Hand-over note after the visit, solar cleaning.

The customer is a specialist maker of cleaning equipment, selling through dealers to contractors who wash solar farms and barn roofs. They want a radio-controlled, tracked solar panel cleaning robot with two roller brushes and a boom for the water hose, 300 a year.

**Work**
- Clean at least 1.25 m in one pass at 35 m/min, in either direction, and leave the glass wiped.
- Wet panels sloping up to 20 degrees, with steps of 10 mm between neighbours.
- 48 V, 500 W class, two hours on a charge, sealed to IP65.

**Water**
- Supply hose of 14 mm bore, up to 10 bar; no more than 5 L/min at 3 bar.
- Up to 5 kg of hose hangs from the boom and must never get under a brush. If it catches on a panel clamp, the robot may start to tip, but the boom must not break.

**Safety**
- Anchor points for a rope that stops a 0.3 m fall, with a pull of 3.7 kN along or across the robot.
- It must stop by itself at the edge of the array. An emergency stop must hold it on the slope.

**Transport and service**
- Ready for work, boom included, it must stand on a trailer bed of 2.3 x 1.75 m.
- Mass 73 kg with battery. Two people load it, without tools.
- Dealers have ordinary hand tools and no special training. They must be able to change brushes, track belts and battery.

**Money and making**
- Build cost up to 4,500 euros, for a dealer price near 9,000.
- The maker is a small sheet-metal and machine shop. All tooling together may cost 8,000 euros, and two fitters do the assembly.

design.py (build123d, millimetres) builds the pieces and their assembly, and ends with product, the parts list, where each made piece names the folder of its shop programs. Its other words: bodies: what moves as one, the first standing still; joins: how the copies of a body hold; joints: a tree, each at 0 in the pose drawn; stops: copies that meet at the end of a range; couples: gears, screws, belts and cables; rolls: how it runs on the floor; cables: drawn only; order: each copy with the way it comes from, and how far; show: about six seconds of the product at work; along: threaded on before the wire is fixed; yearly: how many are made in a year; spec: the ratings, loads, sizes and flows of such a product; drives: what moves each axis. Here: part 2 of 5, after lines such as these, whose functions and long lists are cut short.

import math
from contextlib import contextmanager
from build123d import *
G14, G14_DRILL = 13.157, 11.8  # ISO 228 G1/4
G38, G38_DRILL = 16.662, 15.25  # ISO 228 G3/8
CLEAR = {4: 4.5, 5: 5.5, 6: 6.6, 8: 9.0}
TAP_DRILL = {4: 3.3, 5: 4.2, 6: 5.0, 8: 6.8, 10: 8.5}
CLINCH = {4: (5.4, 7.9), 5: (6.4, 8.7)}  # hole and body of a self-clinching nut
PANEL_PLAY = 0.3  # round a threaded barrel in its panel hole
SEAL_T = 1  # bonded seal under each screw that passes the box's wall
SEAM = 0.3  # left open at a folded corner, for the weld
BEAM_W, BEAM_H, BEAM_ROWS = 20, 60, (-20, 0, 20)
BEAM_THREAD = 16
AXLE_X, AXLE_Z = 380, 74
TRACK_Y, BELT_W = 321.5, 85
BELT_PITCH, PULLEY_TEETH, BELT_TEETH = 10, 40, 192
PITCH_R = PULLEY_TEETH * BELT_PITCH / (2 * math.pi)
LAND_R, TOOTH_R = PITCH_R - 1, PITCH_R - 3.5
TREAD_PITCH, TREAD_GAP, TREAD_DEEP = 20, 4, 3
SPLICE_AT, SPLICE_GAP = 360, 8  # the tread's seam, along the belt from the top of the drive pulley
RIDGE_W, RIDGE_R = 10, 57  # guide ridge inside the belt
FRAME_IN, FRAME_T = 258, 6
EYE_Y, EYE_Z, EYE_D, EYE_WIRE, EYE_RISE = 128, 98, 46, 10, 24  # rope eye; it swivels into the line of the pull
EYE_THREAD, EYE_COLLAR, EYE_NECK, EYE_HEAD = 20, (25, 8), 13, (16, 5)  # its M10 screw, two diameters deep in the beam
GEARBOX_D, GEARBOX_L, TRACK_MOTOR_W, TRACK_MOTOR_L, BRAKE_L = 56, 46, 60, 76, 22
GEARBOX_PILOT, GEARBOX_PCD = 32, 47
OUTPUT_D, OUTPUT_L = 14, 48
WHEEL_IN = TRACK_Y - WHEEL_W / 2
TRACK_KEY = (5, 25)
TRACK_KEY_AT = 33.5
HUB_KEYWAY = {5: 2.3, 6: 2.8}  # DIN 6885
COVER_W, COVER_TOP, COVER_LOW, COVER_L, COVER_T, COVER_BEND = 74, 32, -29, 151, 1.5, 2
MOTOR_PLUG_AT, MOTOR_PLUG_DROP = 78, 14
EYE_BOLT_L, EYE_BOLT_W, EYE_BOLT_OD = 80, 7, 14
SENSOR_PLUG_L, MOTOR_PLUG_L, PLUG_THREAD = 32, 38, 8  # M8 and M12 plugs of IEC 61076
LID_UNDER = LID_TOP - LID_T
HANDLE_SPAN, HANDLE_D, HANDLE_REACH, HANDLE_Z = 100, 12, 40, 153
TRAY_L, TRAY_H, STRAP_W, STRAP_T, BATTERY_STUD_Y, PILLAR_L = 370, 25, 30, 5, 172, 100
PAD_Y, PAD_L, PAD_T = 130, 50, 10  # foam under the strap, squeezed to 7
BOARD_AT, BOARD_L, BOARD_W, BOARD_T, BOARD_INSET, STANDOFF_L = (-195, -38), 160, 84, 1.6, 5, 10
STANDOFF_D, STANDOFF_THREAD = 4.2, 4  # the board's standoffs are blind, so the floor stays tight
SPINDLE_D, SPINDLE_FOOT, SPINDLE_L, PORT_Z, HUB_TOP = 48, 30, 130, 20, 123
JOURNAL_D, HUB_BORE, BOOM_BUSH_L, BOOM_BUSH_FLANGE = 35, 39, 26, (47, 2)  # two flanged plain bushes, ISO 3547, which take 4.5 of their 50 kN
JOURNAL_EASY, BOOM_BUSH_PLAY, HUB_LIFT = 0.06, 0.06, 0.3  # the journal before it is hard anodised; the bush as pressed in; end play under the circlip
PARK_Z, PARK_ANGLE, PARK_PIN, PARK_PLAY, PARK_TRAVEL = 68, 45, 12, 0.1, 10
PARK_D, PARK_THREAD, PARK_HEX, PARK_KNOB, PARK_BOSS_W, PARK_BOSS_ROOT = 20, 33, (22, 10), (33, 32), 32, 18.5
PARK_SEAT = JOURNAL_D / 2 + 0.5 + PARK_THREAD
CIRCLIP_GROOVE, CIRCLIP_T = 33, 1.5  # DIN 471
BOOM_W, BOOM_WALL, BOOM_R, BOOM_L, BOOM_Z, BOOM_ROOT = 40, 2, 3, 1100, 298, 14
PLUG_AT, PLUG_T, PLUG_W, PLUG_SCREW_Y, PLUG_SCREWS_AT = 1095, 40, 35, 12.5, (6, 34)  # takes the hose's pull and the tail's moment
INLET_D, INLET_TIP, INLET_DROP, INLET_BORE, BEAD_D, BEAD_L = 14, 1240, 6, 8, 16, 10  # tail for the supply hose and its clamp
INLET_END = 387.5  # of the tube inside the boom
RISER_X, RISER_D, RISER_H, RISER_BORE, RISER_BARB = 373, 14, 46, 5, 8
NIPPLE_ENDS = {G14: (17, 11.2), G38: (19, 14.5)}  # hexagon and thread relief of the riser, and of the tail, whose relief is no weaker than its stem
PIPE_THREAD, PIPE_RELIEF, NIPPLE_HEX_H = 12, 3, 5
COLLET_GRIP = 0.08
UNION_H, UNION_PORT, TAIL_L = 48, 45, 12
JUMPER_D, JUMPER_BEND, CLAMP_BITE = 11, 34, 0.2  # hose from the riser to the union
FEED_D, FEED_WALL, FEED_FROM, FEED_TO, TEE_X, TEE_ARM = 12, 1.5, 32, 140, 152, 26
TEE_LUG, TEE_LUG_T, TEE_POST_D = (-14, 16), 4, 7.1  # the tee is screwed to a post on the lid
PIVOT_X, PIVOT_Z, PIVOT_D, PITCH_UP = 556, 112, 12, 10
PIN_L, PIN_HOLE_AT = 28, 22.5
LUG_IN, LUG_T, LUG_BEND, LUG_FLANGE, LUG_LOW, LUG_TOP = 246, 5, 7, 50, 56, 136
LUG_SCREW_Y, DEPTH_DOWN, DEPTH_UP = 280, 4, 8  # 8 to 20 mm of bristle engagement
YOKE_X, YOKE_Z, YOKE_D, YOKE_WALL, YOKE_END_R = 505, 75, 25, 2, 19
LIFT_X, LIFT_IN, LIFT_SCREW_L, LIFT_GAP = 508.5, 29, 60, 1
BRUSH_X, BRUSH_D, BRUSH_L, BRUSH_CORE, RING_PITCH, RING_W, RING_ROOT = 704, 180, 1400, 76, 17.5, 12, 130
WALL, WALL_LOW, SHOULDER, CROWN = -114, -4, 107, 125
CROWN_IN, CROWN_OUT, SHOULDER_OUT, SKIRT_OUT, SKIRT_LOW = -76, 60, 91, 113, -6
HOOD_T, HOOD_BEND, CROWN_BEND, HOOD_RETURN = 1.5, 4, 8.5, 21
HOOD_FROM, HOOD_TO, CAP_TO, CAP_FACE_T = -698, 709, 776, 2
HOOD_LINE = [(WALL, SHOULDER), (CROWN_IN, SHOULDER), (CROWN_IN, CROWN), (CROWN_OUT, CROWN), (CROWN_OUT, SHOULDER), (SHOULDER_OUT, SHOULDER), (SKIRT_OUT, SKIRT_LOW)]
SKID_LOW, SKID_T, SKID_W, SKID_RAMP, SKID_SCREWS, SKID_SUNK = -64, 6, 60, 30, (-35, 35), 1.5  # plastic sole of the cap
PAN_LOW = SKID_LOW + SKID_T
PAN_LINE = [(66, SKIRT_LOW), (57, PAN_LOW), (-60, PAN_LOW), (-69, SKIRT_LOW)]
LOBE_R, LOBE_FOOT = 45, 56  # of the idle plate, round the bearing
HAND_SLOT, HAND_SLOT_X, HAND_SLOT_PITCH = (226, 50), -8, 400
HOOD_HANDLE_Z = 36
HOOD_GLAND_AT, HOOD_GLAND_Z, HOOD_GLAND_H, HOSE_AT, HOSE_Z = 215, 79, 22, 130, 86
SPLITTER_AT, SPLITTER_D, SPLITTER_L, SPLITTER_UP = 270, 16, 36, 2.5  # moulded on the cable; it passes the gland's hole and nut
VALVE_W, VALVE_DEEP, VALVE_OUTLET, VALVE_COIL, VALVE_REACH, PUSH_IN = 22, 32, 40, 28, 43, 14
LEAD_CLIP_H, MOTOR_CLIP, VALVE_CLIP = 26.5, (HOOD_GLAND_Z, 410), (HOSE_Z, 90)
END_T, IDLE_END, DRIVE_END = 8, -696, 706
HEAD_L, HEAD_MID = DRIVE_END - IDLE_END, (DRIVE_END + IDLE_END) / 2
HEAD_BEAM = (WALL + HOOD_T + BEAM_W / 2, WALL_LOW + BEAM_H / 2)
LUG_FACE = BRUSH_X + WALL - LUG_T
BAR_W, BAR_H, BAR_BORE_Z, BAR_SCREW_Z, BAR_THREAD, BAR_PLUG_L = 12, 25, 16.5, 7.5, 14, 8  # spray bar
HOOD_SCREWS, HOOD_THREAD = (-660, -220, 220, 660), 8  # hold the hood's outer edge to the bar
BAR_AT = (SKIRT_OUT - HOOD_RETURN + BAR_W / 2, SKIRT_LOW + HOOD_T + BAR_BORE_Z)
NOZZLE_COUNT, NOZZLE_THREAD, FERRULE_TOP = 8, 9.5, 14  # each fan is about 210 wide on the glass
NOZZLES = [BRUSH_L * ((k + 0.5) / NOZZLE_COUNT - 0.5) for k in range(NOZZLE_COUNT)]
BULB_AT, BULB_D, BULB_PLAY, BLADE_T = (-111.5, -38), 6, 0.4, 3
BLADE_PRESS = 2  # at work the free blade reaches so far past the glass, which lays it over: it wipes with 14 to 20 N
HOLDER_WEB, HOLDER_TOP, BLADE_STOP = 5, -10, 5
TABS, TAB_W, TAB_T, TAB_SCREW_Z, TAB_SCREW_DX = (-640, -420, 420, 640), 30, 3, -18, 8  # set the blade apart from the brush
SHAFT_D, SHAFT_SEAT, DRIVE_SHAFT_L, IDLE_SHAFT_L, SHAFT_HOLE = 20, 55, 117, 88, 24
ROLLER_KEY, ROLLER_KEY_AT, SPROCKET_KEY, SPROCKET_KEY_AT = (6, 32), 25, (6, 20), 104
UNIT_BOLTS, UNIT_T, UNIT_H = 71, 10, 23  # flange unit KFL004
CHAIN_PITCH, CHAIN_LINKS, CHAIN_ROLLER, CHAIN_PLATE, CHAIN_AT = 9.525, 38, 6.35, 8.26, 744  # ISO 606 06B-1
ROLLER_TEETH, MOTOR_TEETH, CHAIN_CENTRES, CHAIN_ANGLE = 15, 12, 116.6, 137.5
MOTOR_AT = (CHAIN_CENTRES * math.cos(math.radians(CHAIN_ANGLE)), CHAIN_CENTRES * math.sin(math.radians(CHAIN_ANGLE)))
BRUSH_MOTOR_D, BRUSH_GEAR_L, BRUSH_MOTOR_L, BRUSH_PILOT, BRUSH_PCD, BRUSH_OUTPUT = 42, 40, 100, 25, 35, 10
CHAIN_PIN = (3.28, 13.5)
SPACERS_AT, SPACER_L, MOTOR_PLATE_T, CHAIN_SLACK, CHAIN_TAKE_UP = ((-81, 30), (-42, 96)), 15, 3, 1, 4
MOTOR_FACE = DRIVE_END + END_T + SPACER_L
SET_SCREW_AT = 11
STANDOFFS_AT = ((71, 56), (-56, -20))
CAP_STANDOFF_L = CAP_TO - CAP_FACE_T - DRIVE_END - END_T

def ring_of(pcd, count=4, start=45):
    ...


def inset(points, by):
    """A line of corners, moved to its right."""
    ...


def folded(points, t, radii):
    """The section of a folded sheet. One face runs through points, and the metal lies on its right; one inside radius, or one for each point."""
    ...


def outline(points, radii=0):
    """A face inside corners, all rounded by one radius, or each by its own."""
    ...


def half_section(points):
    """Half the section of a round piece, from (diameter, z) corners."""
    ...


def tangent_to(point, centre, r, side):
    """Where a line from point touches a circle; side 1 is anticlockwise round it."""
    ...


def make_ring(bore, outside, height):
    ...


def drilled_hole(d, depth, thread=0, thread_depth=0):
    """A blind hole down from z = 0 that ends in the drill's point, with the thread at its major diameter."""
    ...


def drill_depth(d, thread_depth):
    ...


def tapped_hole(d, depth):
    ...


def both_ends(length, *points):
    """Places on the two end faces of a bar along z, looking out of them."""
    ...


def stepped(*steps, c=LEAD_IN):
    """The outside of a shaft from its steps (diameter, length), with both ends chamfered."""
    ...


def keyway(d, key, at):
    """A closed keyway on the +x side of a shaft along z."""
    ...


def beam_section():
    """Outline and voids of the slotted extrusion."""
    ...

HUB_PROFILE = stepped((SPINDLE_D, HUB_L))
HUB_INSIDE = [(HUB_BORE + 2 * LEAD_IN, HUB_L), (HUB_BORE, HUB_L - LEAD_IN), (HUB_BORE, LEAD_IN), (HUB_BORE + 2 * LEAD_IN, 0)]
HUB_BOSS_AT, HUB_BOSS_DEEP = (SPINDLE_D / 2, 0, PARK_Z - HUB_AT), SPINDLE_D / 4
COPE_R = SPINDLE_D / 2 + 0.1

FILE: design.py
def make_boom_hub():
    """One bore from end to end seats both bushes."""
    with BuildPart() as hub:
        revolve(half_section(HUB_PROFILE + HUB_INSIDE), Axis.Z)
        with Locations(Location(HUB_BOSS_AT, (0, 90, 0))):
            Hole(PARK_D / 2, HUB_BOSS_DEEP)  # M20 x 1.5, in one with the boss
    return hub.part


def make_park_boss():
    """Along +x from the hub's axis; welded on, then tapped M20 x 1.5."""
    with BuildPart() as boss:
        with BuildSketch(Plane.YZ.offset(PARK_BOSS_ROOT)):
            Rectangle(PARK_BOSS_W, PARK_BOSS_W)
            Circle(PARK_D / 2, mode=Mode.SUBTRACT)
        extrude(amount=PARK_SEAT - PARK_BOSS_ROOT)
        Hole(COPE_R)
    return boss.part


RISER_HOLE = 13.5
PLUG_SCREWS = [(at - PLUG_AT, s * PLUG_SCREW_Y) for at in PLUG_SCREWS_AT for s in (-1, 1)]


def make_boom():
    """Along -x from the hub's axis."""
    with BuildPart() as boom:
        with BuildSketch(Plane.YZ.offset(-BOOM_L)):
            RectangleRounded(BOOM_W, BOOM_W, BOOM_R)
            RectangleRounded(BOOM_W - 2 * BOOM_WALL, BOOM_W - 2 * BOOM_WALL, BOOM_R - BOOM_WALL, mode=Mode.SUBTRACT)
        extrude(amount=BOOM_L - BOOM_ROOT)
        Hole(COPE_R)  # coped to the hub
        with Locations((-RISER_X, 0, BOOM_W / 2)):
            Hole(RISER_HOLE / 2, BOOM_WALL)
        with Locations(*[(x, y, -BOOM_W / 2) for x, y in PLUG_SCREWS]):
            Hole(CLEAR[4] / 2, BOOM_WALL)
    return boom.part


PLUG_SCREW_THREAD = 10
PLUG_PORT_Y = BOOM_W / 2 - BOOM_WALL - INLET_DROP - PLUG_W / 2  # the plug lies on the boom's floor
PLUG_THREADS = [(s * PLUG_SCREW_Y, -PLUG_W / 2, at) for at in PLUG_SCREWS_AT for s in (-1, 1)]
PLUG_PORT_THREAD = PIPE_THREAD + 2


def make_boom_plug():
    """G3/8 outside for the hose tail, G1/4 inside for the inlet tube's fitting."""
    with BuildPart() as plug:
        with BuildSketch():
            Rectangle(PLUG_W, PLUG_W)
            with Locations((0, PLUG_PORT_Y)):
                Circle(G14_DRILL / 2, mode=Mode.SUBTRACT)
        extrude(amount=PLUG_T)
        outside, inside = both_ends(PLUG_T, (0, PLUG_PORT_Y))[::-1]
        with Locations(outside):
            add(drilled_hole(G38_DRILL, drill_depth(G38, PLUG_PORT_THREAD), G38, PLUG_PORT_THREAD), mode=Mode.SUBTRACT)
        with Locations(inside):
            Hole(G14 / 2, PLUG_PORT_THREAD)
        with Locations(*[Location(at, (90, 0, 0)) for at in PLUG_THREADS]):
            add(tapped_hole(4, PLUG_SCREW_THREAD), mode=Mode.SUBTRACT)
    return plug.part


def make_tube(d, wall, length):
    return make_ring(d - 2 * wall, d, length)


FITTING_SEAT = FEED_FROM - SPINDLE_D / 2
INLET_TUBE_L = PLUG_AT - PLUG_T - FITTING_SEAT - INLET_END


def make_inlet_tube():
    """Shut in between the elbow and the plug, so it carries no pull."""
    return make_tube(FEED_D, FEED_WALL, INLET_TUBE_L)


def make_feed_pipe():
    return make_tube(FEED_D, FEED_WALL, FEED_TO - FEED_FROM)


BARB_RIDGE, BARB_NECK = RISER_BARB + 0.8, 8


def hose_tail(end):
    """A neck for the clamp and a ridge, from the shoulder to z = end."""
    root = end - TAIL_L
    return [(RISER_BARB, root), (RISER_BARB, root + BARB_NECK), (BARB_RIDGE, root + BARB_NECK), (BARB_RIDGE, root + BARB_NECK + 0.5), (RISER_BARB - 1, end)]


RISER_STEM = [(RISER_D, NIPPLE_HEX_H), (RISER_D, RISER_H - TAIL_L), *hose_tail(RISER_H)]


HOSE_TAIL_L = INLET_TIP - PLUG_AT
HOSE_TAIL_STEM = [(INLET_D, NIPPLE_HEX_H), (INLET_D, HOSE_TAIL_L - BEAD_L), (BEAD_D, HOSE_TAIL_L - BEAD_L), (BEAD_D, HOSE_TAIL_L - BEAD_L + 2), (INLET_D - 1, HOSE_TAIL_L)]


def make_nipple(pipe, stem, bore):
    """A stem on a hexagon that seats on z = 0; the pipe thread is below."""
    flats, relief = NIPPLE_ENDS[pipe]
    with BuildPart() as nipple:
        with BuildSketch():
            RegularPolygon(flats / 2, 6, major_radius=False)
        extrude(amount=NIPPLE_HEX_H)
        thread = [(pipe - 2, -PIPE_THREAD), (pipe, 1 - PIPE_THREAD), (pipe, -PIPE_RELIEF), (relief, -PIPE_RELIEF), (relief, NIPPLE_HEX_H)]
        revolve(half_section([(0, -PIPE_THREAD), *thread, *stem, (0, stem[-1][1])]), Axis.Z)
        Hole(bore / 2)
    return nipple.part


def make_riser():
    return make_nipple(G14, RISER_STEM, RISER_BORE)


def make_hose_tail():
    return make_nipple(G38, HOSE_TAIL_STEM, INLET_BORE)


# ---------------------------------------------------------------- brush heads

LUG_HOLE = PIVOT_D + 0.1


def make_drive_side_lug():
    """The origin is the pivot on the inner face; the flange points to -y."""
    reach, low, top = LUG_FACE + LUG_T - PIVOT_X, LUG_LOW - PIVOT_Z, LUG_TOP - PIVOT_Z
    tube, knee = (YOKE_X - PIVOT_X, YOKE_Z - PIVOT_Z), (-14, LUG_TOP - PIVOT_Z)
    with BuildPart() as lug:
        section = folded([(tube[0] - 2 * YOKE_END_R, 0), (reach, 0), (reach, -LUG_FLANGE)], LUG_T, LUG_BEND)
        extrude(section, -2 * low, both=True)
        with BuildSketch(Plane.XZ):
            add(outline([(tube[0], low), (2 * reach, low), (2 * reach, top), knee, tangent_to(knee, tube, YOKE_END_R, 1), tube]))
            with Locations(tube):
                Circle(YOKE_END_R)
                Circle(YOKE_D / 2 + 0.1, mode=Mode.SUBTRACT)
            Circle(LUG_HOLE / 2, mode=Mode.SUBTRACT)
        extrude(amount=2 * LUG_FLANGE, both=True, mode=Mode.INTERSECT)
        with BuildSketch(Plane.YZ.offset(reach)):  # slots that set the brush's depth
            with Locations(*[(LUG_IN - LUG_SCREW_Y, AXLE_Z + HEAD_BEAM[1] + row + (DEPTH_UP - DEPTH_DOWN) / 2 - PIVOT_Z) for row in BEAM_ROWS[::2]]):
                SlotOverall(DEPTH_UP + DEPTH_DOWN + 5.1, CLEAR[5], rotation=90)
        extrude(amount=-LUG_T, mode=Mode.SUBTRACT)
    return lug.part


def make_idle_side_lug():
    with BuildPart() as lug:
        mirror(make_drive_side_lug(), Plane.XZ)
    return lug.part


def make_yoke_tube():
    return make_tube(YOKE_D, YOKE_WALL, 2 * (LUG_IN + LUG_T))


HEAD_BEAM_HOLES = [(-BEAM_W / 2, HOOD_HANDLE_Z - HEAD_BEAM[1], s * HANDLE_SPAN / 2 - IDLE_END) for s in (-1, 1)]


def make_head_beam():
    """A length of the slotted extrusion, tapped at both ends."""
    rim, voids = beam_section()
    with BuildPart() as beam:
        with BuildSketch():
            add(outline(rim))
            for void in voids:
                add(outline(void), mode=Mode.SUBTRACT)
            with Locations(*[(0, row) for row in BEAM_ROWS]):
                Circle(TAP_DRILL[5] / 2, mode=Mode.SUBTRACT)
        extrude(amount=HEAD_L)
        with Locations(*both_ends(HEAD_L, *[(0, row) for row in BEAM_ROWS])):
            Cylinder(2.5, 2 * BEAM_THREAD, mode=Mode.SUBTRACT)
        with Locations(*[Location(at, (0, -90, 0)) for at in HEAD_BEAM_HOLES]):
            Hole(CLEAR[5] / 2, BEAM_W)
    return beam.part


TAB_ROW = HEAD_BEAM[1] + BEAM_ROWS[0]
VALVES_AT = {"rear": HEAD_MID + HOSE_AT, "front": HEAD_MID - HOSE_AT}  # both hoses enter on the side of the lid's hinges


def hood_radii(line, usual=HOOD_BEND, crown=CROWN_BEND):
    """The crown's two folds are rounder than the others."""
    return [crown if up == CROWN else usual for _, up in line]


def make_hood(slots, valve_at, tabs=()):
    line = [(WALL, WALL_LOW), *HOOD_LINE, (SKIRT_OUT - HOOD_RETURN, SKIRT_LOW)]
    wall_holes = [(CLEAR[5], s * LUG_SCREW_Y, HEAD_BEAM[1] + row) for s in (-1, 1) for row in BEAM_ROWS[::2]]
    wall_holes += [(CLEAR[5], s * HANDLE_SPAN / 2, HOOD_HANDLE_Z) for s in (-1, 1)]
    wall_holes += [(CLEAR[5], along, TAB_ROW) for along in tabs]
    wall_holes += [(20 + PANEL_PLAY, HOOD_GLAND_AT, HOOD_GLAND_Z), (14 + PANEL_PLAY, valve_at, HOSE_Z)]
    with BuildPart() as hood:
        section = folded(line, HOOD_T, hood_radii(line))
        extrude(Plane.XY.offset(HOOD_FROM) * section, HOOD_TO - HOOD_FROM, dir=(0, 0, 1))
        with BuildSketch(Plane((HAND_SLOT_X, CROWN, 0), x_dir=(0, 0, 1), z_dir=(0, 1, 0))):
            with Locations(*[(along, 0) for along in slots]):
                SlotOverall(*HAND_SLOT)
        extrude(amount=-HOOD_T, mode=Mode.SUBTRACT)
        with BuildSketch(Plane((WALL, 0, 0), x_dir=(0, 0, 1), z_dir=(-1, 0, 0))):
            for d, along, up in wall_holes:
                with Locations((along, up)):
                    Circle(d / 2)
        extrude(amount=-HOOD_T, mode=Mode.SUBTRACT)
        for d, places in ((CLEAR[6], NOZZLES), (CLEAR[4], HOOD_SCREWS)):
            with Locations(*[Location((BAR_AT[0], SKIRT_LOW, HEAD_MID + along), (90, 0, 0)) for along in places]):
                Hole(d / 2, HOOD_T)
    return hood.part


def make_front_hood():
    return make_hood((-HAND_SLOT_PITCH, HAND_SLOT_PITCH), VALVES_AT["front"], TABS)


def make_rear_hood():
    return make_hood((-HAND_SLOT_PITCH, 0, HAND_SLOT_PITCH), VALVES_AT["rear"])


def cap_line():
    """Once round the cap, clockwise."""
    return [(WALL, SKIRT_LOW), *HOOD_LINE, *PAN_LINE]


def end_plate_threads(driven):
    threads = {8: [(s * UNIT_BOLTS / 2, 0) for s in (-1, 1)]}
    return {**threads, 5: [*SPACERS_AT, *STANDOFFS_AT]} if driven else threads


END_PLATE_SCREWS = [(HEAD_BEAM[0], HEAD_BEAM[1] + row) for row in BEAM_ROWS] + [(BAR_AT[0], BAR_AT[1] - BAR_BORE_Z + BAR_SCREW_Z)]
CHAIN_WAY = Vector(1, 0).rotate(Axis.Z, CHAIN_ANGLE)


def make_end_plate(driven):
    """The roller drops out through the slot with its bearings and sprocket on it."""
    line, edge = cap_line() if driven else cap_line()[:-len(PAN_LINE)], HOOD_T + 0.4
    w, mouth = SHAFT_HOLE / 2, PAN_LOW + edge if driven else 2 - LOBE_R
    with BuildPart() as plate:
        with BuildSketch():
            add(outline(inset([line[-1], *line, line[0]], edge)[1:-1], hood_radii(line, HOOD_BEND + edge)))
            if driven:  # the motor's pocket is open to the corner, for the chain's take-up
                with Locations(Location(Vector(MOTOR_AT) - CHAIN_WAY * CHAIN_SLACK, CHAIN_ANGLE)):
                    SlotCenterPoint((BRUSH_MOTOR_D, 0), (0, 0), BRUSH_MOTOR_D + 2, mode=Mode.SUBTRACT)
            else:
                foot = (LOBE_FOOT, SKIRT_LOW + edge)
                flank = [foot, tangent_to(foot, (0, 0), LOBE_R, -1)]
                add(outline([(-x, y) for x, y in flank] + flank[::-1]))
                Circle(LOBE_R)
            slot = [(w, 0), (w, mouth + 3), (w + 6, mouth - 3)]
            add(outline(slot + [(-x, y) for x, y in slot[::-1]]), mode=Mode.SUBTRACT)
            for d, places in {SHAFT_HOLE: [(0, 0)], CLEAR[5]: END_PLATE_SCREWS, **end_plate_threads(driven)}.items():
                with Locations(*places):
                    Circle(d / 2, mode=Mode.SUBTRACT)
        extrude(amount=END_T, dir=(0, 0, 1))
    return plate.part


def make_idle_plate():
    return make_end_plate(False)


def make_drive_plate():
    return make_end_plate(True)


def make_motor_plate():
    """The origin is the motor's axis."""
    ears = [(x - MOTOR_AT[0], y - MOTOR_AT[1]) for x, y in SPACERS_AT]
    r = BRUSH_MOTOR_D / 2 + 2
    with BuildPart() as plate:
        with BuildSketch():
            Circle(r)
            for x, y in ears:
                with Locations((x / 2, y / 2)):
                    SlotCenterToCenter(math.hypot(x, y), 22, rotation=math.degrees(math.atan2(y, x)))
            add(outline([(0, 0), *ears]))
            Circle(BRUSH_PILOT / 2 + 0.1, mode=Mode.SUBTRACT)
            with Locations(*ring_of(BRUSH_PCD)):
                Circle(CLEAR[4] / 2, mode=Mode.SUBTRACT)
            with Locations(*[Vector(ear) + CHAIN_WAY * (CHAIN_SLACK - CHAIN_TAKE_UP) / 2 for ear in ears]):  # slots that tension the chain
                SlotCenterToCenter(CHAIN_SLACK + CHAIN_TAKE_UP, CLEAR[5], rotation=CHAIN_ANGLE, mode=Mode.SUBTRACT)
        extrude(amount=MOTOR_PLATE_T, dir=(0, 0, 1))
    return plate.part


DRIVE_SHAFT_KEYS = [(ROLLER_KEY, ROLLER_KEY_AT), (SPROCKET_KEY, SPROCKET_KEY_AT)]
IDLE_SHAFT_KEYS = DRIVE_SHAFT_KEYS[:1]
SHAFT_FIT = SHAFT_D - 0.02


def make_brush_shaft(length, keys):
    with BuildPart() as shaft:
        revolve(half_section([(0, 0), *stepped((SHAFT_FIT, length), c=1), (0, length)]), Axis.Z)
        for key, along in keys:
            add(keyway(SHAFT_D, key, along), mode=Mode.SUBTRACT)
    return shaft.part


def make_drive_shaft():
    return make_brush_shaft(DRIVE_SHAFT_L, DRIVE_SHAFT_KEYS)


def make_idle_shaft():
    return make_brush_shaft(IDLE_SHAFT_L, IDLE_SHAFT_KEYS)


def bar_section():
    w, low, top = BAR_W / 2, -BAR_BORE_Z, BAR_H - BAR_BORE_Z
    half = [(w - 1.5, low), (w, low + 1.5), (w, top - 1.5), (w - 1.5, top)]
    return half + [(-x, y) for x, y in half[::-1]]


BAR_PLUG_THREAD, BAR_INLET_THREAD, NOZZLE_DRILL = BAR_PLUG_L + 2, 9.5, BAR_BORE_Z - 1


def make_spray_bar():
    """The origin is the middle of the bore, which has a plug of its own at each end."""
    with BuildPart() as bar:
        with BuildSketch():
            add(outline(bar_section()))
            Circle(TAP_DRILL[6] / 2, mode=Mode.SUBTRACT)
        extrude(amount=HEAD_L / 2, both=True)
        with Locations((0, 0, -HEAD_L / 2), (0, 0, HEAD_L / 2)):
            Cylinder(3, 2 * BAR_PLUG_THREAD, mode=Mode.SUBTRACT)
        with Locations((0, 0, -HEAD_L / 2)), Locations(*both_ends(HEAD_L, (0, BAR_SCREW_Z - BAR_BORE_Z))):
            add(tapped_hole(5, BAR_THREAD), mode=Mode.SUBTRACT)
        for hole, places in ((drilled_hole(TAP_DRILL[6], NOZZLE_DRILL, 6, NOZZLE_THREAD), NOZZLES), (tapped_hole(4, HOOD_THREAD), HOOD_SCREWS)):
            with Locations(*[Location((0, -BAR_BORE_Z, along), (90, 0, 0)) for along in places]):
                add(hole, mode=Mode.SUBTRACT)
        with Locations(Location((0, BAR_H - BAR_BORE_Z, HOSE_AT), (-90, 0, 0))):
            add(tapped_hole(6, BAR_INLET_THREAD), mode=Mode.SUBTRACT)
    return bar.part


CAP_FROM = HOOD_TO + SEAM
CAP_DEEP = CAP_TO - CAP_FACE_T - CAP_FROM


def make_cap_band():
    line = [(WALL, SKIRT_LOW), *HOOD_LINE]
    with BuildPart() as band:
        extrude(folded(line, HOOD_T, hood_radii(line)), CAP_DEEP, dir=(0, 0, 1))
    return band.part


def make_cap_pan():
    with BuildPart() as pan:
        line = [(SKIRT_OUT - HOOD_T - 0.5, SKIRT_LOW), *PAN_LINE, (WALL + HOOD_T + 0.2, SKIRT_LOW)]
        extrude(folded(line, HOOD_T, HOOD_BEND), CAP_DEEP, dir=(0, 0, 1))
        with Locations(*[Location((x, PAN_LOW, CAP_DEEP / 2), (90, 0, 0)) for x in SKID_SCREWS]):
            Hole(CLINCH[4][0] / 2, HOOD_T)
    return pan.part


SUNK_HEAD = 9  # ISO 10642 M4
SKID_SINK = SUNK_HEAD + 2 * SKID_SUNK


def skid_section():
    (outer, _), (inner, _), run = *PAN_LINE[1:3], SKID_T / math.tan(math.radians(SKID_RAMP))
    return [(inner, PAN_LOW), (inner + run, SKID_LOW), (outer - run, SKID_LOW), (outer, PAN_LOW)]


def make_cap_skid():
    """The head's lowest hard point, with a ramp at each end."""
    with BuildPart() as skid:
        extrude(outline(skid_section()), SKID_W / 2, both=True)
        with Locations(*[Location((x, SKID_LOW, 0), (90, 0, 0)) for x in SKID_SCREWS]):
            CounterSinkHole(CLEAR[4] / 2, SKID_SINK / 2, SKID_T, 90)
    return skid.part


def make_cap_face():
    with BuildPart() as face:
        with BuildSketch():
            add(outline(cap_line(), hood_radii(cap_line(), crown=CROWN_BEND + HOOD_T)))
            with Locations(*STANDOFFS_AT):
                Circle(CLEAR[5] / 2, mode=Mode.SUBTRACT)
        extrude(amount=CAP_FACE_T, dir=(0, 0, 1))
    return face.part


def bulb_arc(d, gap, steps=12):
    """Round the squeegee's bulb, anticlockwise from the right of a gap underneath."""
    start = math.asin(gap / d)
    angles = [start + (2 * math.pi - 2 * start) * k / steps for k in range(steps + 1)]
    return [(round(BULB_AT[0] + d / 2 * math.sin(a), 2), round(BULB_AT[1] - d / 2 * math.cos(a), 2)) for a in angles]


HOLDER_FROM, HOLDER_L, HOLDER_HALF = IDLE_END - END_T, HEAD_L + END_T, BULB_D / 2 + 2.5
HOLDER_THREADS = [(WALL, TAB_SCREW_Z, along + s * TAB_SCREW_DX - HOLDER_FROM) for along in TABS for s in (-1, 1)]
BLADE_STOPS = [(BULB_AT[0] - HOLDER_HALF, BULB_AT[1], z) for z in (BLADE_STOP, HOLDER_L - BLADE_STOP)]
BLADE_FROM = BLADE_STOP + 2
BLADE_L = HOLDER_L - 2 * BLADE_FROM


def holder_section():
    x, y = BULB_AT
    gap, web = BLADE_T + 0.4, HOLDER_WEB / 2
    right = [(x + gap / 2, y - 6), (x + HOLDER_HALF, y - 6), (x + HOLDER_HALF, y + 5), (x + web, y + 7), (x + web, HOLDER_TOP)]
    return right + [(2 * x - a, b) for a, b in right[::-1]] + bulb_arc(BULB_D, gap)[::-1]


def blade_section():
    x, tip = BULB_AT[0], -AXLE_Z - BLADE_PRESS
    return bulb_arc(BULB_D - BULB_PLAY, BLADE_T) + [(x - BLADE_T / 2, tip + 8), (x - 0.6, tip), (x + 0.6, tip), (x + BLADE_T / 2, tip + 8)]


def make_squeegee_holder():
    """The blade slides in from one end; a screw across each end of the channel keeps it there."""
    with BuildPart() as holder:
        extrude(outline(holder_section()), HOLDER_L, dir=(0, 0, 1))
        with Locations(*[Location(at, (0, -90, 0)) for at in HOLDER_THREADS + BLADE_STOPS]):
            Hole(2, 2 * HOLDER_HALF)
    return holder.part


def make_squeegee_blade():
    with BuildPart() as blade:
        extrude(outline(blade_section()), BLADE_L, dir=(0, 0, 1))
    return blade.part


def make_squeegee_tab():
    """The origin is its screw in the head beam; the slot makes up for the brush's depth."""
    low, top = TAB_SCREW_Z - TAB_ROW - 7, DEPTH_UP + 8
    with BuildPart() as tab:
        with BuildSketch():
            with Locations((0, (low + top) / 2)):
                RectangleRounded(TAB_W, top - low, 4)
            with Locations((0, (DEPTH_UP - DEPTH_DOWN) / 2)):
                SlotOverall(DEPTH_UP + DEPTH_DOWN + 5.1, CLEAR[5], rotation=90, mode=Mode.SUBTRACT)
            with Locations(*[(s * TAB_SCREW_DX, TAB_SCREW_Z - TAB_ROW) for s in (-1, 1)]):
                Circle(CLEAR[4] / 2, mode=Mode.SUBTRACT)
        extrude(amount=TAB_T)
    return tab.part


# ---------------------------------------------------------------- standard parts

UP = (Align.CENTER, Align.CENTER, Align.MIN)
DOWN = (Align.CENTER, Align.CENTER, Align.MAX)
CAP_HEAD = {4: (7, 3), 5: (8.5, 4), 6: (10, 5), 8: (13, 6)}  # ISO 4762: head, socket
BUTTON_HEAD = {3: (5.7, 1.65, 2), 4: (7.6, 2.2, 2.5), 5: (9.5, 2.75, 3), 6: (10.5, 3.3, 4)}  # ISO 7380: head, height, socket


def hexagon(flats):
    with BuildSketch() as sketch:
        RegularPolygon(flats / 2, 6, major_radius=False)
    return sketch.sketch


def make_round(*points):
    """A bought part of round section, from (diameter, z) corners."""
    with BuildPart() as part:
        revolve(half_section(points), Axis.Z)
    return part.part


def make_cap_screw(d, length):
    head, socket = CAP_HEAD[d]
    with BuildPart() as screw:
        revolve(half_section([(0, -length), (d - 1, -length), (d, 0.5 - length), (d, 0), (head, 0), (head, 0.9 * d), (0.9 * head, d), (0, d)]), Axis.Z)
        extrude(Plane.XY.offset(d) * hexagon(socket), -0.55 * d, mode=Mode.SUBTRACT)
    return screw.part


def make_button_screw(d, length):
    head, high, socket = BUTTON_HEAD[d]
    with BuildPart() as screw:
        with BuildSketch(Plane.XZ):
            with BuildLine():
                Polyline((0.7 * socket, high), (0, high), (0, -length), (d / 2 - 0.4, -length), (d / 2, 0.4 - length), (d / 2, 0), (head / 2, 0), (head / 2, 0.15 * high))
                RadiusArc((head / 2, 0.15 * high), (0.7 * socket, high), -0.6 * head)
            make_face()
        revolve(axis=Axis.Z)
        extrude(Plane.XY.offset(high) * hexagon(socket), -0.7 * high, mode=Mode.SUBTRACT)
    return screw.part


def make_set_screw(d, length):
    with BuildPart() as screw:
        revolve(half_section([(0, 0), (d, 0), (d, 0.6 - length), (d - 1.2, -length), (0, -length)]), Axis.Z)
        extrude(hexagon(d / 2), -2.3, mode=Mode.SUBTRACT)
    return screw.part


def make_sunk_screw(length):
    with BuildPart() as screw:
        revolve(half_section([(0, 0), (SUNK_HEAD, 0), (4, 2 - SUNK_HEAD / 2), (4, 0.4 - length), (3.2, -length), (0, -length)]), Axis.Z)
        extrude(hexagon(2.5), -1.7, mode=Mode.SUBTRACT)
    return screw.part

def make_hand_screw():
    """Its knurled head bears on z = 0."""
    return make_round((0, -12), (5, -12), (6, -11.5), (6, 0), (12, 0), (12, 3), (16, 3), (16, 13), (14, 14), (0, 14))


def make_lift_screw():
    with BuildPart() as screw:
        revolve(half_section([(0, 0), (8, 0), (8, 0.6 - LIFT_SCREW_L), (6.8, -LIFT_SCREW_L), (0, -LIFT_SCREW_L)]), Axis.Z)
        extrude(hexagon(13), 5.3)
    return screw.part


def make_nut(d, flats, high, insert=0):
    """A hexagon nut; insert is the height over a nylon ring."""
    with BuildPart() as nut:
        extrude(hexagon(flats), high)
        if insert:
            Cylinder(0.47 * flats, insert, align=UP)
        Hole(d / 2)
    return nut.part


def make_dome_nut():
    with BuildPart() as nut:
        extrude(hexagon(7), 3.2)
        Cylinder(3.3, 8, align=UP)
        fillet(nut.edges().sort_by(Axis.Z)[-1], 3.1)
        Cylinder(2, 4.8, align=UP, mode=Mode.SUBTRACT)
    return nut.part


def make_clinch_nut(d):
    shank, body = CLINCH[d]
    return make_round((d, -0.9), (shank, -0.9), (shank, 0), (body, 0), (body, 2), (d, 2))


def make_stud(d, length):
    return make_round((0, 0), (d, 0), (d, length - 0.5), (d - 1, length), (0, length))


def make_seal_ring(d, outside):
    return make_ring(d + 2.3, outside, SEAL_T)


def make_seal_lip(d):
    """Stands 0.15 proud of its ring on each side."""
    half = [(d + 0.7, 0.3), (d + 1.1, -0.15), (d + 1.5, -0.15), (d + 2.28, 0)]
    return make_round(*half, *[(across, SEAL_T - z) for across, z in half[::-1]])


def make_slot_nut():
    """z = 0 bears on the slot's lips, x runs along the slot."""
    half = [(2.9, 1), (2.9, 0), (5.1, 0), (5.1, -1.5), (3, -3.6)]
    with BuildPart() as nut:
        extrude(Plane.YZ * outline(half + [(-y, z) for y, z in half[::-1]]), 6, both=True)
        Hole(2.5)
    return nut.part


def make_key(width, length):
    with BuildPart() as key:
        with BuildSketch():
            SlotOverall(length, width)
        extrude(amount=width)
    return key.part


def make_inner_ring(bearing):
    return make_ring(bearing[0], bearing[3], bearing[2])


def make_outer_ring(bearing):
    """With its balls and seals."""
    _, outside, width, inner = bearing
    seal = 0.88 * outside
    return make_round((inner + 0.2, 0.3), (seal, 0.3), (seal, 0), (outside, 0), (outside, width), (seal, width), (seal, width - 0.3), (inner + 0.2, width - 0.3))


def make_circlip():
    with BuildPart() as clip:
        with BuildSketch():
            with Locations((0, 0.8)):
                Circle(CIRCLIP_GROOVE / 2 + 3.1)
            with Locations(*[(s * 5, -CIRCLIP_GROOVE / 2 - 2) for s in (-1, 1)]):
                Circle(2.9)
                Circle(1.25, mode=Mode.SUBTRACT)
            Circle(CIRCLIP_GROOVE / 2, mode=Mode.SUBTRACT)
            Rectangle(5, 2 * CIRCLIP_GROOVE, align=(Align.CENTER, Align.MAX), mode=Mode.SUBTRACT)
        extrude(amount=CIRCLIP_T)
    return clip.part


def make_pivot_pin():
    d = PIVOT_D - 0.05
    with BuildPart() as pin:
        revolve(half_section([(0, -PIN_L), (d - 3, -PIN_L), (d, 2.5 - PIN_L), (d, 0), (20, 0), (20, 2.4), (16.8, 4), (0, 4)]), Axis.Z)
        with Locations(Location((0, 0, -PIN_HOLE_AT), (0, 90, 0))):
            Hole(1.6)
    return pin.part


def make_r_clip(wire=2.5, length=45):
    grip, loop, bend, y = (PIVOT_D + wire) / 2, 2.4 * wire, 2 * wire, 3.2 * wire
    x = math.sqrt((grip + bend) ** 2 - y ** 2)
    back = -x - math.sqrt((bend + loop) ** 2 - (y - loop) ** 2)
    f, g, tip = loop / (loop + bend), grip / (grip + bend), length + back - loop - wire / 2
    with BuildPart() as clip:
        with BuildLine() as path:
            Line((tip, 0), (back, 0))
            a = TangentArc((back, 0), (back + f * (-x - back), loop + f * (y - loop)), tangent=(-1, 0))
            b = TangentArc(a @ 1, (-g * x, g * y), tangent=a % 1)
            c = TangentArc(b @ 1, (g * x, g * y), tangent=b % 1)
            TangentArc(c @ 1, (x + 0.77 * bend, y - 0.64 * bend), tangent=c % 1)
        with BuildSketch(Plane((tip, 0, 0), z_dir=(-1, 0, 0))):
            Circle(wire / 2)
        sweep(path=path.line)
    return clip.part


def make_tension_bolt():
    """The eye lies round z, the shank along +x."""
    with BuildPart() as bolt:
        Cylinder(EYE_BOLT_OD / 2, EYE_BOLT_W)
        Cylinder(3, EYE_BOLT_L, rotation=(0, 90, 0), align=UP)
        Hole(3.1)
    return bolt.part


def make_rope_eye():
    """Turns on its screw, just clear of the seat at z = 0."""
    with BuildPart() as eye:
        with Locations((0, 0, 0.1)):
            Cylinder(EYE_COLLAR[0] / 2, EYE_COLLAR[1] + 2, align=UP)
        with Locations(Location((0, 0, EYE_RISE), (0, 90, 0))):
            Torus((EYE_D - EYE_WIRE) / 2, EYE_WIRE / 2)
        Hole(EYE_NECK / 2 + 0.05, EYE_RISE)
        with Locations((0, 0, EYE_COLLAR[1] - 0.1)):
            Cylinder(EYE_HEAD[0] / 2 + 0.3, EYE_RISE - EYE_COLLAR[1], align=UP, mode=Mode.SUBTRACT)
    return eye.part


def make_rope_eye_screw():
    """Its neck seats on z = 0, and its head holds the eye."""
    low, top = EYE_COLLAR[1], EYE_COLLAR[1] + EYE_HEAD[1]
    with BuildPart() as screw:
        revolve(half_section([(0, -EYE_THREAD), (8.4, -EYE_THREAD), (10, 0.8 - EYE_THREAD), (10, 0), (EYE_NECK, 0), (EYE_NECK, low), (EYE_HEAD[0], low), (EYE_HEAD[0], top), (0, top)]), Axis.Z)
        extrude(Plane.XY.offset(top) * hexagon(6), -4, mode=Mode.SUBTRACT)
    return screw.part


def make_boom_bush():
    """The flange's underside seats on z = 0."""
    (flange, t), bore = BOOM_BUSH_FLANGE, JOURNAL_D + BOOM_BUSH_PLAY
    end = t - BOOM_BUSH_L
    return make_round((bore, end), (HUB_BORE - 1.4, end), (HUB_BORE, end + 1.2), (HUB_BORE, 0), (flange, 0), (flange, t), (bore + 1.2, t), (bore, t - 0.6))


def make_park_lock():
    """The hexagon seats on z = 0."""
    (flats, high), bore = PARK_HEX, PARK_PIN + 0.06
    body = [(bore, -PARK_THREAD), (PARK_D - 1.8, -PARK_THREAD), (PARK_D, 0.9 - PARK_THREAD), (PARK_D, 0), (flats - 1, 0), (flats - 1, high), (bore, high)]
    return make_hex_fitting(body, flats, 0, high)


def make_park_pin():
    """With its knob, drawn back and resting."""
    (d, high), low = PARK_KNOB, PARK_HEX[1] + 0.3 + PARK_TRAVEL
    knob = [(20, low), (20, low + 10), (d, low + 19), (d, low + 24), (22, low + high), (0, low + high)]
    return make_round((0, -PARK_THREAD), (PARK_PIN - 1, -PARK_THREAD), (PARK_PIN, 0.5 - PARK_THREAD), (PARK_PIN, low), *knob)


def make_o_ring(bore, cord):
    with BuildPart() as ring:
        Torus((bore + cord) / 2, cord / 2)
    return ring.part


def make_pillar():
    top = PILLAR_L
    return make_hex_fitting([(0, 15), (6, 15), (6, 0), (9, 0), (9, top), (6, top), (6, top - 15), (0, top - 15)], 10, 0, top)


def make_pad():
    with BuildPart() as pad:
        Box(STRAP_W, PAD_L, PAD_T, align=UP)
    return pad.part


TEE_POST_L = PORT_Z - TEE_LUG_T


def make_tee_post():
    top = TEE_POST_L
    return make_round((0, 0), (TEE_POST_D + 0.04, 0), (TEE_POST_D + 0.04, top), (4, top), (4, top - 8), (0, top - 8))


def make_board_standoff():
    d, top, low = STANDOFF_D + 0.04, STANDOFF_L, STANDOFF_L - STANDOFF_THREAD
    return make_round((0, 0), (d, 0), (d, top - 0.2), (d - 0.4, top), (3, top), (3, low), (0, low))


def make_ear_clamp():
    r = JUMPER_D / 2 - CLAMP_BITE
    with BuildPart() as clamp:
        with BuildSketch():
            Circle(r + 0.6)
            Rectangle(r + 3, 4, align=(Align.MIN, Align.CENTER))
            Circle(r, mode=Mode.SUBTRACT)
        extrude(amount=3, both=True)
    return clamp.part


JUMPER_FROM = (-RISER_X, 0, BOOM_Z + BOOM_W / 2 + RISER_H - TAIL_L)
JUMPER_TO = (TAIL_L - UNION_PORT, 0, LID_UNDER + SPINDLE_L + UNION_H - 9)


def make_jumper_hose():
    """As it lies on the boom; z = 0 is the glass."""
    top = JUMPER_FROM[2] + TAIL_L + JUMPER_BEND + 1
    with BuildPart() as hose:
        with BuildLine():
            path = FilletPolyline(JUMPER_FROM, (-RISER_X, 0, top), (70 - RISER_X, 0, top), (JUMPER_TO[0] - 70, 0, JUMPER_TO[2]), JUMPER_TO, radius=JUMPER_BEND)
        with BuildSketch(Plane(JUMPER_FROM)):
            Circle(JUMPER_D / 2)
            Circle(RISER_BARB / 2 - 0.05, mode=Mode.SUBTRACT)
        sweep(path=path)
    return hose.part


def make_handle():
    """The feet stand on z = 0 and are tapped M5."""
    w = HANDLE_SPAN / 2
    with BuildPart() as handle:
        with BuildLine():
            path = FilletPolyline((-w, 0, 0), (-w, 0, HANDLE_REACH), (w, 0, HANDLE_REACH), (w, 0, 0), radius=16)
        with BuildSketch():
            with Locations((-w, 0)):
                Circle(HANDLE_D / 2)
        sweep(path=path)
        with Locations((-w, 0), (w, 0)):
            Cylinder(2.5, 12, align=UP, mode=Mode.SUBTRACT)
    return handle.part


def make_gland(thread, flats, high, lead):
    with BuildPart() as gland:
        revolve(half_section([(0, -8), (thread, -8), (thread, high - 4), (flats - 1, high - 4), (flats - 4, high), (0, high)]), Axis.Z)
        extrude(hexagon(flats), 3.5)
        extrude(Plane.XY.offset(6) * hexagon(flats), high - 10)
        Hole(lead / 2 + 0.1)
    return gland.part


def make_splitter():
    d, end = SPLITTER_D, SPLITTER_L / 2
    return make_round((0, -end), (d - 2, -end), (d, 1 - end), (d, end - 4), (d - 4, end), (0, end))


def make_lead_plug(d, length):
    """Its ring screws on from z = 0."""
    return make_round((0, PLUG_THREAD), (d, PLUG_THREAD), (d, 0), (d + 2.5, 0), (d + 2.5, 10), (d + 1.5, 10), (d + 1.5, length - 8), (d - 2, length), (0, length))


def make_grommet(hole, bore, panel):
    lip = hole + 3
    return make_round((bore, 2), (lip - 1, 2), (lip, 0), (hole, 0), (hole, -panel), (lip, -panel), (lip - 1, -panel - 2), (bore, -panel - 2))


def make_hex_fitting(profile, flats, hex_from, hex_to):
    """A turned fitting with a hexagon."""
    with BuildPart() as fitting:
        revolve(half_section(profile), Axis.Z)
        with BuildSketch(Plane.XY.offset(hex_from)):
            add(hexagon(flats))
            Circle(flats / 2 - 1, mode=Mode.SUBTRACT)
        extrude(amount=hex_to - hex_from)
    return fitting.part


THIN_NUT_H = 3.2


def make_nozzle():
    """Turned until its slit lies along the bar, then locked by its nut; z = 0 is the hood's underside."""
    head = THIN_NUT_H + 1
    with BuildPart() as nozzle:
        add(make_hex_fitting([(3, -9), (6, -9), (6, head), (7, head), (7, head + 3), (5, head + 4), (0.8, head + 4), (0.8, head + 1), (3, head)], 8, head, head + 3))
        with Locations((0, 0, head + 3)):
            Box(8, 0.6, 2, align=UP, mode=Mode.SUBTRACT)
    return nozzle.part


def make_hose_barb():
    """With the ferrule that is crimped over the hose."""
    top = FERRULE_TOP
    return make_hex_fitting([(3.5, -6), (6, -6), (6, 0), (8, 0), (8, 4), (9.5, 4), (9.5, top), (8.1, top), (8.1, top - 1), (3.5, top - 1)], 9, 0, 4)


def make_spray_valve():
    """z = 0 bears on the inside of the hood's wall, which the inlet passes; the coil lies along +x and ends in an M8 socket. Both ports are 8 mm push-ins."""
    with BuildPart() as valve:
        Box(VALVE_W, VALVE_W, VALVE_DEEP, align=DOWN)
        with Locations((VALVE_W / 2, 0, -VALVE_DEEP)):
            Box(VALVE_REACH - VALVE_W / 2, VALVE_COIL, VALVE_COIL, align=(Align.MIN, Align.CENTER, Align.MIN))
        with Locations(Location((VALVE_REACH, 0, -LEAD_CLIP_H), (0, 90, 0))):
            Cylinder(4, PLUG_THREAD, align=UP)
        Cylinder(7, PUSH_IN, align=UP)
        Cylinder(7, VALVE_OUTLET, align=DOWN)
        with Locations((0, 0, PUSH_IN), (0, 0, PUSH_IN - VALVE_OUTLET)):
            Cylinder(4.05, PUSH_IN, align=DOWN, mode=Mode.SUBTRACT)
        Hole(2.5)
    return valve.part


def make_clip(d, high, play=0.1):
    """The hose or lead runs along x."""
    with BuildPart() as clip:
        Box(20, 20, 2, align=UP)
        with BuildSketch(Plane.YZ):
            Rectangle(d - 2, high, align=(Align.CENTER, Align.MIN))
            with Locations((0, high)):
                Circle(d / 2 + 1.8)
                Circle(d / 2 + play, mode=Mode.SUBTRACT)
                Rectangle(d - 2, d, align=(Align.CENTER, Align.MIN), mode=Mode.SUBTRACT)
        extrude(amount=5, both=True)
    return clip.part


def make_cap_standoff():
    length = CAP_STANDOFF_L
    return make_hex_fitting([(0, -END_T), (5, -END_T), (5, 0), (7, 0), (7, length), (5, length), (5, length - 10), (0, length - 10)], 8, 0, length)


def make_feed_fitting():
    """R1/4 to a 12 mm push-in; z = 0 is the port's mouth."""
    return make_hex_fitting([(8, -8), (G14, -8), (G14, 1), (18, 1), (18, 24), (FEED_D - COLLET_GRIP, 24), (FEED_D - COLLET_GRIP, FITTING_SEAT), (8, FITTING_SEAT)], 19, 1, 7)


def make_tee():
    """The 12 mm inlet looks to -x, the 8 mm outlets along y."""
    with BuildPart() as tee:
        Cylinder(8, 2 * TEE_ARM, rotation=(90, 0, 0))
        Cylinder(9.5, 28, rotation=(0, -90, 0), align=UP)
        with Locations(*[Location((0, s * (TEE_ARM - 4), 0), (90, 0, 0)) for s in (-1, 1)]):
            Cylinder(9, 8)
        with BuildSketch():
            with Locations((TEE_LUG[0] / 2, TEE_LUG[1])):
                SlotCenterToCenter(-TEE_LUG[0], 10)
            with Locations(TEE_LUG):
                Circle(CLEAR[4] / 2, mode=Mode.SUBTRACT)
        extrude(amount=-TEE_LUG_T)
        Cylinder(4.05, 2 * TEE_ARM, rotation=(90, 0, 0), mode=Mode.SUBTRACT)
        Cylinder(4, 28, rotation=(0, -90, 0), align=UP, mode=Mode.SUBTRACT)
        with Locations((FEED_TO - TEE_X, 0, 0)):
            Cylinder((FEED_D - COLLET_GRIP) / 2, 20, rotation=(0, -90, 0), align=UP, mode=Mode.SUBTRACT)
    return tee.part


def make_boom_elbow():
    """G1/4 on top, a 12 mm push-in toward -x."""
    top = BOOM_W / 2 - BOOM_WALL
    with BuildPart() as elbow:
        with Locations((0, 0, top)):
            Box(24, 24, top + INLET_DROP + 10.5, align=DOWN)
            add(drilled_hole(9, top + INLET_DROP + 4, G14, 12), mode=Mode.SUBTRACT)
        with Locations((-10, 0, -INLET_DROP)):
            Cylinder(10, 24, rotation=(0, -90, 0), align=UP)
        with Locations((0, 0, -INLET_DROP)):
            Cylinder(4, 34, rotation=(0, -90, 0), align=UP, mode=Mode.SUBTRACT)
        with Locations((RISER_X - INLET_END, 0, -INLET_DROP)):
            Cylinder((FEED_D - COLLET_GRIP) / 2, 24, rotation=(0, -90, 0), align=UP, mode=Mode.SUBTRACT)
    return elbow.part


def make_union_stem():
    return make_hex_fitting([(7, -10), (G14, -10), (G14, 0), (21, 0), (21, 7), (14, 7), (14, 9), (18, 9), (18, 13), (14, 13), (14, 30), (7, 30)], 22, 0, 7)


def make_union_body():
    port = UNION_H - 9
    with BuildPart() as union:
        revolve(half_section([(0, 7.2), (26, 7.2), (26, 14), (22, 15), (22, 24), (25, 25), (25, 31), (20, 33), (20, UNION_H - 2), (16, UNION_H), (0, UNION_H)]), Axis.Z)
        with Locations(Location((0, 0, port), (0, -90, 0))):
            add(make_round((0, 0), (13, 0), (13, 18), (17, 18), (17, UNION_PORT - TAIL_L), *hose_tail(UNION_PORT), (0, UNION_PORT)))
            Cylinder(2.5, UNION_PORT, align=UP, mode=Mode.SUBTRACT)
        Cylinder(7.02, 30.1, align=UP, mode=Mode.SUBTRACT)
        with Locations((0, 0, 11)):
            Cylinder(9.02, 4.1, mode=Mode.SUBTRACT)  # the stem's bearing
        Cylinder(3.5, port + 3, align=UP, mode=Mode.SUBTRACT)
    return union.part


# ---------------------------------------------------------------- bought drive parts

def belt_point(s, r):
    """The point s along the belt's pitch line, clockwise from the top of the drive pulley, at radius r from the line between the axles."""
    run, wrap = 2 * AXLE_X, PULLEY_TEETH * BELT_PITCH / 2
    way, s = (1, s) if s < run + wrap else (-1, s - run - wrap)
    a = max(s - run, 0) / PITCH_R
    return way * (min(s, run) - AXLE_X + r * math.sin(a)), way * r * math.cos(a)


def make_track_belt():
    tooth = [(-2.65, LAND_R), (-1.74, TOOTH_R), (1.74, TOOTH_R), (2.65, LAND_R)]
    groove = lambda w: [(-w, AXLE_Z), (1 - w, AXLE_Z - TREAD_DEEP), (w - 1, AXLE_Z - TREAD_DEEP), (w, AXLE_Z)]
    inside = [belt_point((k + 0.5) * BELT_PITCH + s, r) for k in range(BELT_TEETH) for s, r in tooth]
    length = BELT_TEETH * BELT_PITCH
    outside = [belt_point((at + s) % length, r) for at in range(0, length, TREAD_PITCH) for s, r in groove((SPLICE_GAP if at == SPLICE_AT else TREAD_GAP) / 2)]
    with BuildPart() as belt:
        extrude(Face(Wire.make_polygon(outside[::-1]), [Wire.make_polygon(inside)]), BELT_W / 2, both=True)
        with BuildSketch():
            SlotCenterToCenter(2 * AXLE_X, 2 * PITCH_R)
            SlotCenterToCenter(2 * AXLE_X, 2 * RIDGE_R, mode=Mode.SUBTRACT)
        extrude(amount=RIDGE_W / 2, both=True)
    return belt.part


def make_track_motor():
    """Gearbox, motor and brake; z = 0 is the flange's face."""
    with BuildPart() as unit:
        Cylinder(GEARBOX_PILOT / 2, 3, align=UP)
        Cylinder(GEARBOX_D / 2, GEARBOX_L, align=DOWN)
        with BuildSketch(Plane.XY.offset(-GEARBOX_L)) as stator:
            Rectangle(TRACK_MOTOR_W, TRACK_MOTOR_W)
            chamfer(stator.vertices(), 6)
        extrude(amount=-TRACK_MOTOR_L)
        with Locations((0, 0, -GEARBOX_L - TRACK_MOTOR_L)):
            Cylinder(GEARBOX_D / 2 - 1, BRAKE_L, align=DOWN)
        with Locations(Location((0, -MOTOR_PLUG_DROP, -MOTOR_PLUG_AT), (0, 90, 0))):
            Cylinder(6, COVER_W / 2 - 3, align=UP)
        Hole(10.05, 30)
        with Locations(*ring_of(GEARBOX_PCD)):
            Hole(2.5, 10)
    return unit.part


def make_track_output():
    shoulder = WHEEL_IN - FRAME_IN
    with BuildPart() as shaft:
        revolve(half_section([(0, -29.9), (20, -29.9), (20, shoulder), (OUTPUT_D - 0.02, shoulder), (OUTPUT_D - 0.02, OUTPUT_L - 0.5), (OUTPUT_D - 1, OUTPUT_L), (0, OUTPUT_L)]), Axis.Z)
        add(keyway(OUTPUT_D, TRACK_KEY, TRACK_KEY_AT), mode=Mode.SUBTRACT)
        with Locations((0, 0, OUTPUT_L)):
            Hole(2.5, 16)
    return shaft.part


BRUSH_SOCKET = -BRUSH_GEAR_L - BRUSH_MOTOR_L - 10


def make_brush_motor():
    back = -BRUSH_GEAR_L - BRUSH_MOTOR_L
    d = BRUSH_MOTOR_D
    with BuildPart() as unit:
        revolve(half_section([(0, BRUSH_SOCKET), (12, BRUSH_SOCKET), (12, back), (d - 3, back), (d - 1, back + 1), (d - 1, -BRUSH_GEAR_L), (d, -BRUSH_GEAR_L), (d, 0), (BRUSH_PILOT, 0), (BRUSH_PILOT, 2), (0, 2)]), Axis.Z)
        Hole(6.05, 20)
        with Locations(*ring_of(BRUSH_PCD)):
            Hole(2, 8)
    return unit.part


def make_brush_output():
    """With its key."""
    shoulder, end = CHAIN_AT - MOTOR_FACE - 2.65, CHAIN_AT - MOTOR_FACE + 17
    with BuildPart() as shaft:
        revolve(half_section([(0, -19.9), (12, -19.9), (12, shoulder), (BRUSH_OUTPUT - 0.02, shoulder), (BRUSH_OUTPUT - 0.02, end), (0, end)]), Axis.Z)
        add(keyway(BRUSH_OUTPUT, (3, 16), end - 10))
    return shaft.part


def make_brush_roller():
    """Rings of nylon bristles on an aluminium core with keyed hubs."""
    gap = (RING_PITCH - RING_W) / 2
    ring = [(RING_ROOT, gap / 2), (BRUSH_D, gap), (BRUSH_D, RING_PITCH - gap), (RING_ROOT, RING_PITCH - gap / 2)]
    rings = [(d, k * RING_PITCH + z - BRUSH_L / 2) for k in range(round(BRUSH_L / RING_PITCH)) for d, z in ring]
    end = [(0, BRUSH_L / 2 - SHAFT_SEAT), (SHAFT_D, BRUSH_L / 2 - SHAFT_SEAT), (SHAFT_D, BRUSH_L / 2), (BRUSH_CORE, BRUSH_L / 2)]
    with BuildPart() as roller:
        revolve(half_section([(d, -z) for d, z in end] + rings + end[::-1]), Axis.Z)
        with Locations(*[(0, 0, s * (BRUSH_L - SHAFT_SEAT) / 2) for s in (-1, 1)]):
            Box(SHAFT_D / 2 + HUB_KEYWAY[6], 6, SHAFT_SEAT, align=(Align.MIN, Align.CENTER, Align.CENTER), mode=Mode.SUBTRACT)
        glass = Vector(0, -AXLE_Z).rotate(Axis.Z, -ROLLER_TURN)  # the bristles underneath are bent flat on it
        split(bisect_by=Plane(glass, z_dir=-glass))
    return roller.part


def make_flange_unit():
    ear = tangent_to((UNIT_BOLTS / 2 + 18, 0), (0, 0), 27.5, 1)
    with BuildPart() as housing:
        with BuildSketch():
            Circle(27.5)
            SlotCenterToCenter(UNIT_BOLTS, 19)
            half = [(ear[0], -ear[1]), (UNIT_BOLTS / 2 + 4, -8.5), (UNIT_BOLTS / 2 + 4, 8.5), ear]
            add(outline(half + [(-x, -y) for x, y in half]))
        extrude(amount=UNIT_T)
        Cylinder(25, 15, align=UP)
        Hole(14.1)
        with Locations(*[(s * UNIT_BOLTS / 2, 0) for s in (-1, 1)]):
            Hole(5)
    return housing.part


def make_flange_unit_ring():
    with BuildPart() as ring:
        revolve(half_section([(SHAFT_D, 1), (28, 1), (28, 15.2), (32, 15.2), (32, UNIT_H), (SHAFT_D, UNIT_H)]), Axis.Z)
        with Locations(Location((0, 0, UNIT_H - 4), (-90, 0, 0))):
            Cylinder(2.5, 20, align=UP, mode=Mode.SUBTRACT)
    return ring.part


def pitch_radius(teeth):
    return CHAIN_PITCH / 2 / math.sin(math.pi / teeth)


CHAIN_LEAN = math.degrees(math.asin((pitch_radius(ROLLER_TEETH) - pitch_radius(MOTOR_TEETH)) / CHAIN_CENTRES))
CHAIN_RUN = CHAIN_CENTRES * math.cos(math.radians(CHAIN_LEAN)) / CHAIN_PITCH
ROLLER_TURN = CHAIN_ANGLE + 90 - CHAIN_LEAN
MOTOR_TURN = ROLLER_TURN - (math.ceil(CHAIN_RUN) - CHAIN_RUN) * 360 / MOTOR_TEETH


def chain_pins():
    """Clockwise from the top of the roller's sprocket; the motor's lies along +x."""
    big, small, wrap = pitch_radius(ROLLER_TEETH), pitch_radius(MOTOR_TEETH), MOTOR_TEETH * (0.5 - CHAIN_LEAN / 180)
    arm = lambda r, a: Vector(0, r).rotate(Axis.Z, -a)
    pins = []
    for s in range(CHAIN_LINKS):
        if s < CHAIN_RUN:
            pins.append(arm(big, CHAIN_LEAN) + arm(s * CHAIN_PITCH, 90 + CHAIN_LEAN))
        elif s < CHAIN_RUN + wrap:
            pins.append(Vector(CHAIN_CENTRES, 0) + arm(small, CHAIN_LEAN + (s - CHAIN_RUN) * 360 / MOTOR_TEETH))
        elif s < 2 * CHAIN_RUN + wrap:
            pins.append(Vector(CHAIN_CENTRES, 0) + arm(small, 180 - CHAIN_LEAN) + arm((s - CHAIN_RUN - wrap) * CHAIN_PITCH, 270 - CHAIN_LEAN))
        else:
            pins.append(arm(big, 180 - CHAIN_LEAN + (s - 2 * CHAIN_RUN - wrap) * 360 / ROLLER_TEETH))
    return pins


def make_chain():
    pins = chain_pins()
    links = [Location((p + q) / 2, (0, 0, math.degrees(math.atan2(q.Y - p.Y, q.X - p.X)))) for p, q in zip(pins, pins[1:] + pins[:1])]
    with BuildPart() as chain:
        for places, inside, high in ((links[::2], 2.86, CHAIN_PLATE), (links[1::2], 4.2, CHAIN_PLATE - 0.4)):
            with BuildSketch(Plane.XY.offset(inside), Plane.XY.offset(-inside - 1.4)):
                with Locations(*places):
                    SlotCenterToCenter(CHAIN_PITCH, high)
            extrude(amount=1.4)
        with Locations(*pins):
            Cylinder(CHAIN_ROLLER / 2 - 0.05, 6)
            Cylinder(CHAIN_PIN[0] / 2, CHAIN_PIN[1])
    return chain.part


def make_sprocket(teeth, bore, key, key_deep, hub, length):
    """The teeth are centred on z = 0; a gap and the keyway lie on +x, the set screw on +y."""
    r, t, seat = pitch_radius(teeth), 5.3, CHAIN_ROLLER / 2 + 0.05
    with BuildPart() as sprocket:
        with BuildSketch(mode=Mode.PRIVATE) as gap:
            with Locations((r, 0)):
                Circle(seat)
            add(outline([(r - 1.5, -2.85), (r + 3, -5.2), (r + 3, 5.2), (r - 1.5, 2.85)]))
        with BuildSketch():
            Circle(r + 1.9)
            with PolarLocations(0, teeth):
                add(gap.sketch, mode=Mode.SUBTRACT)
        extrude(amount=t / 2, both=True)
        Cylinder(hub / 2, length - t / 2, align=UP)
        Hole(bore / 2)
        Box(bore / 2 + key_deep, key, 2 * length, align=(Align.MIN, Align.CENTER, Align.CENTER), mode=Mode.SUBTRACT)
        with Locations(Location((0, 0, SET_SCREW_AT), (-90, 0, 0))):
            Cylinder(2.5, hub, align=UP, mode=Mode.SUBTRACT)
    return sprocket.part
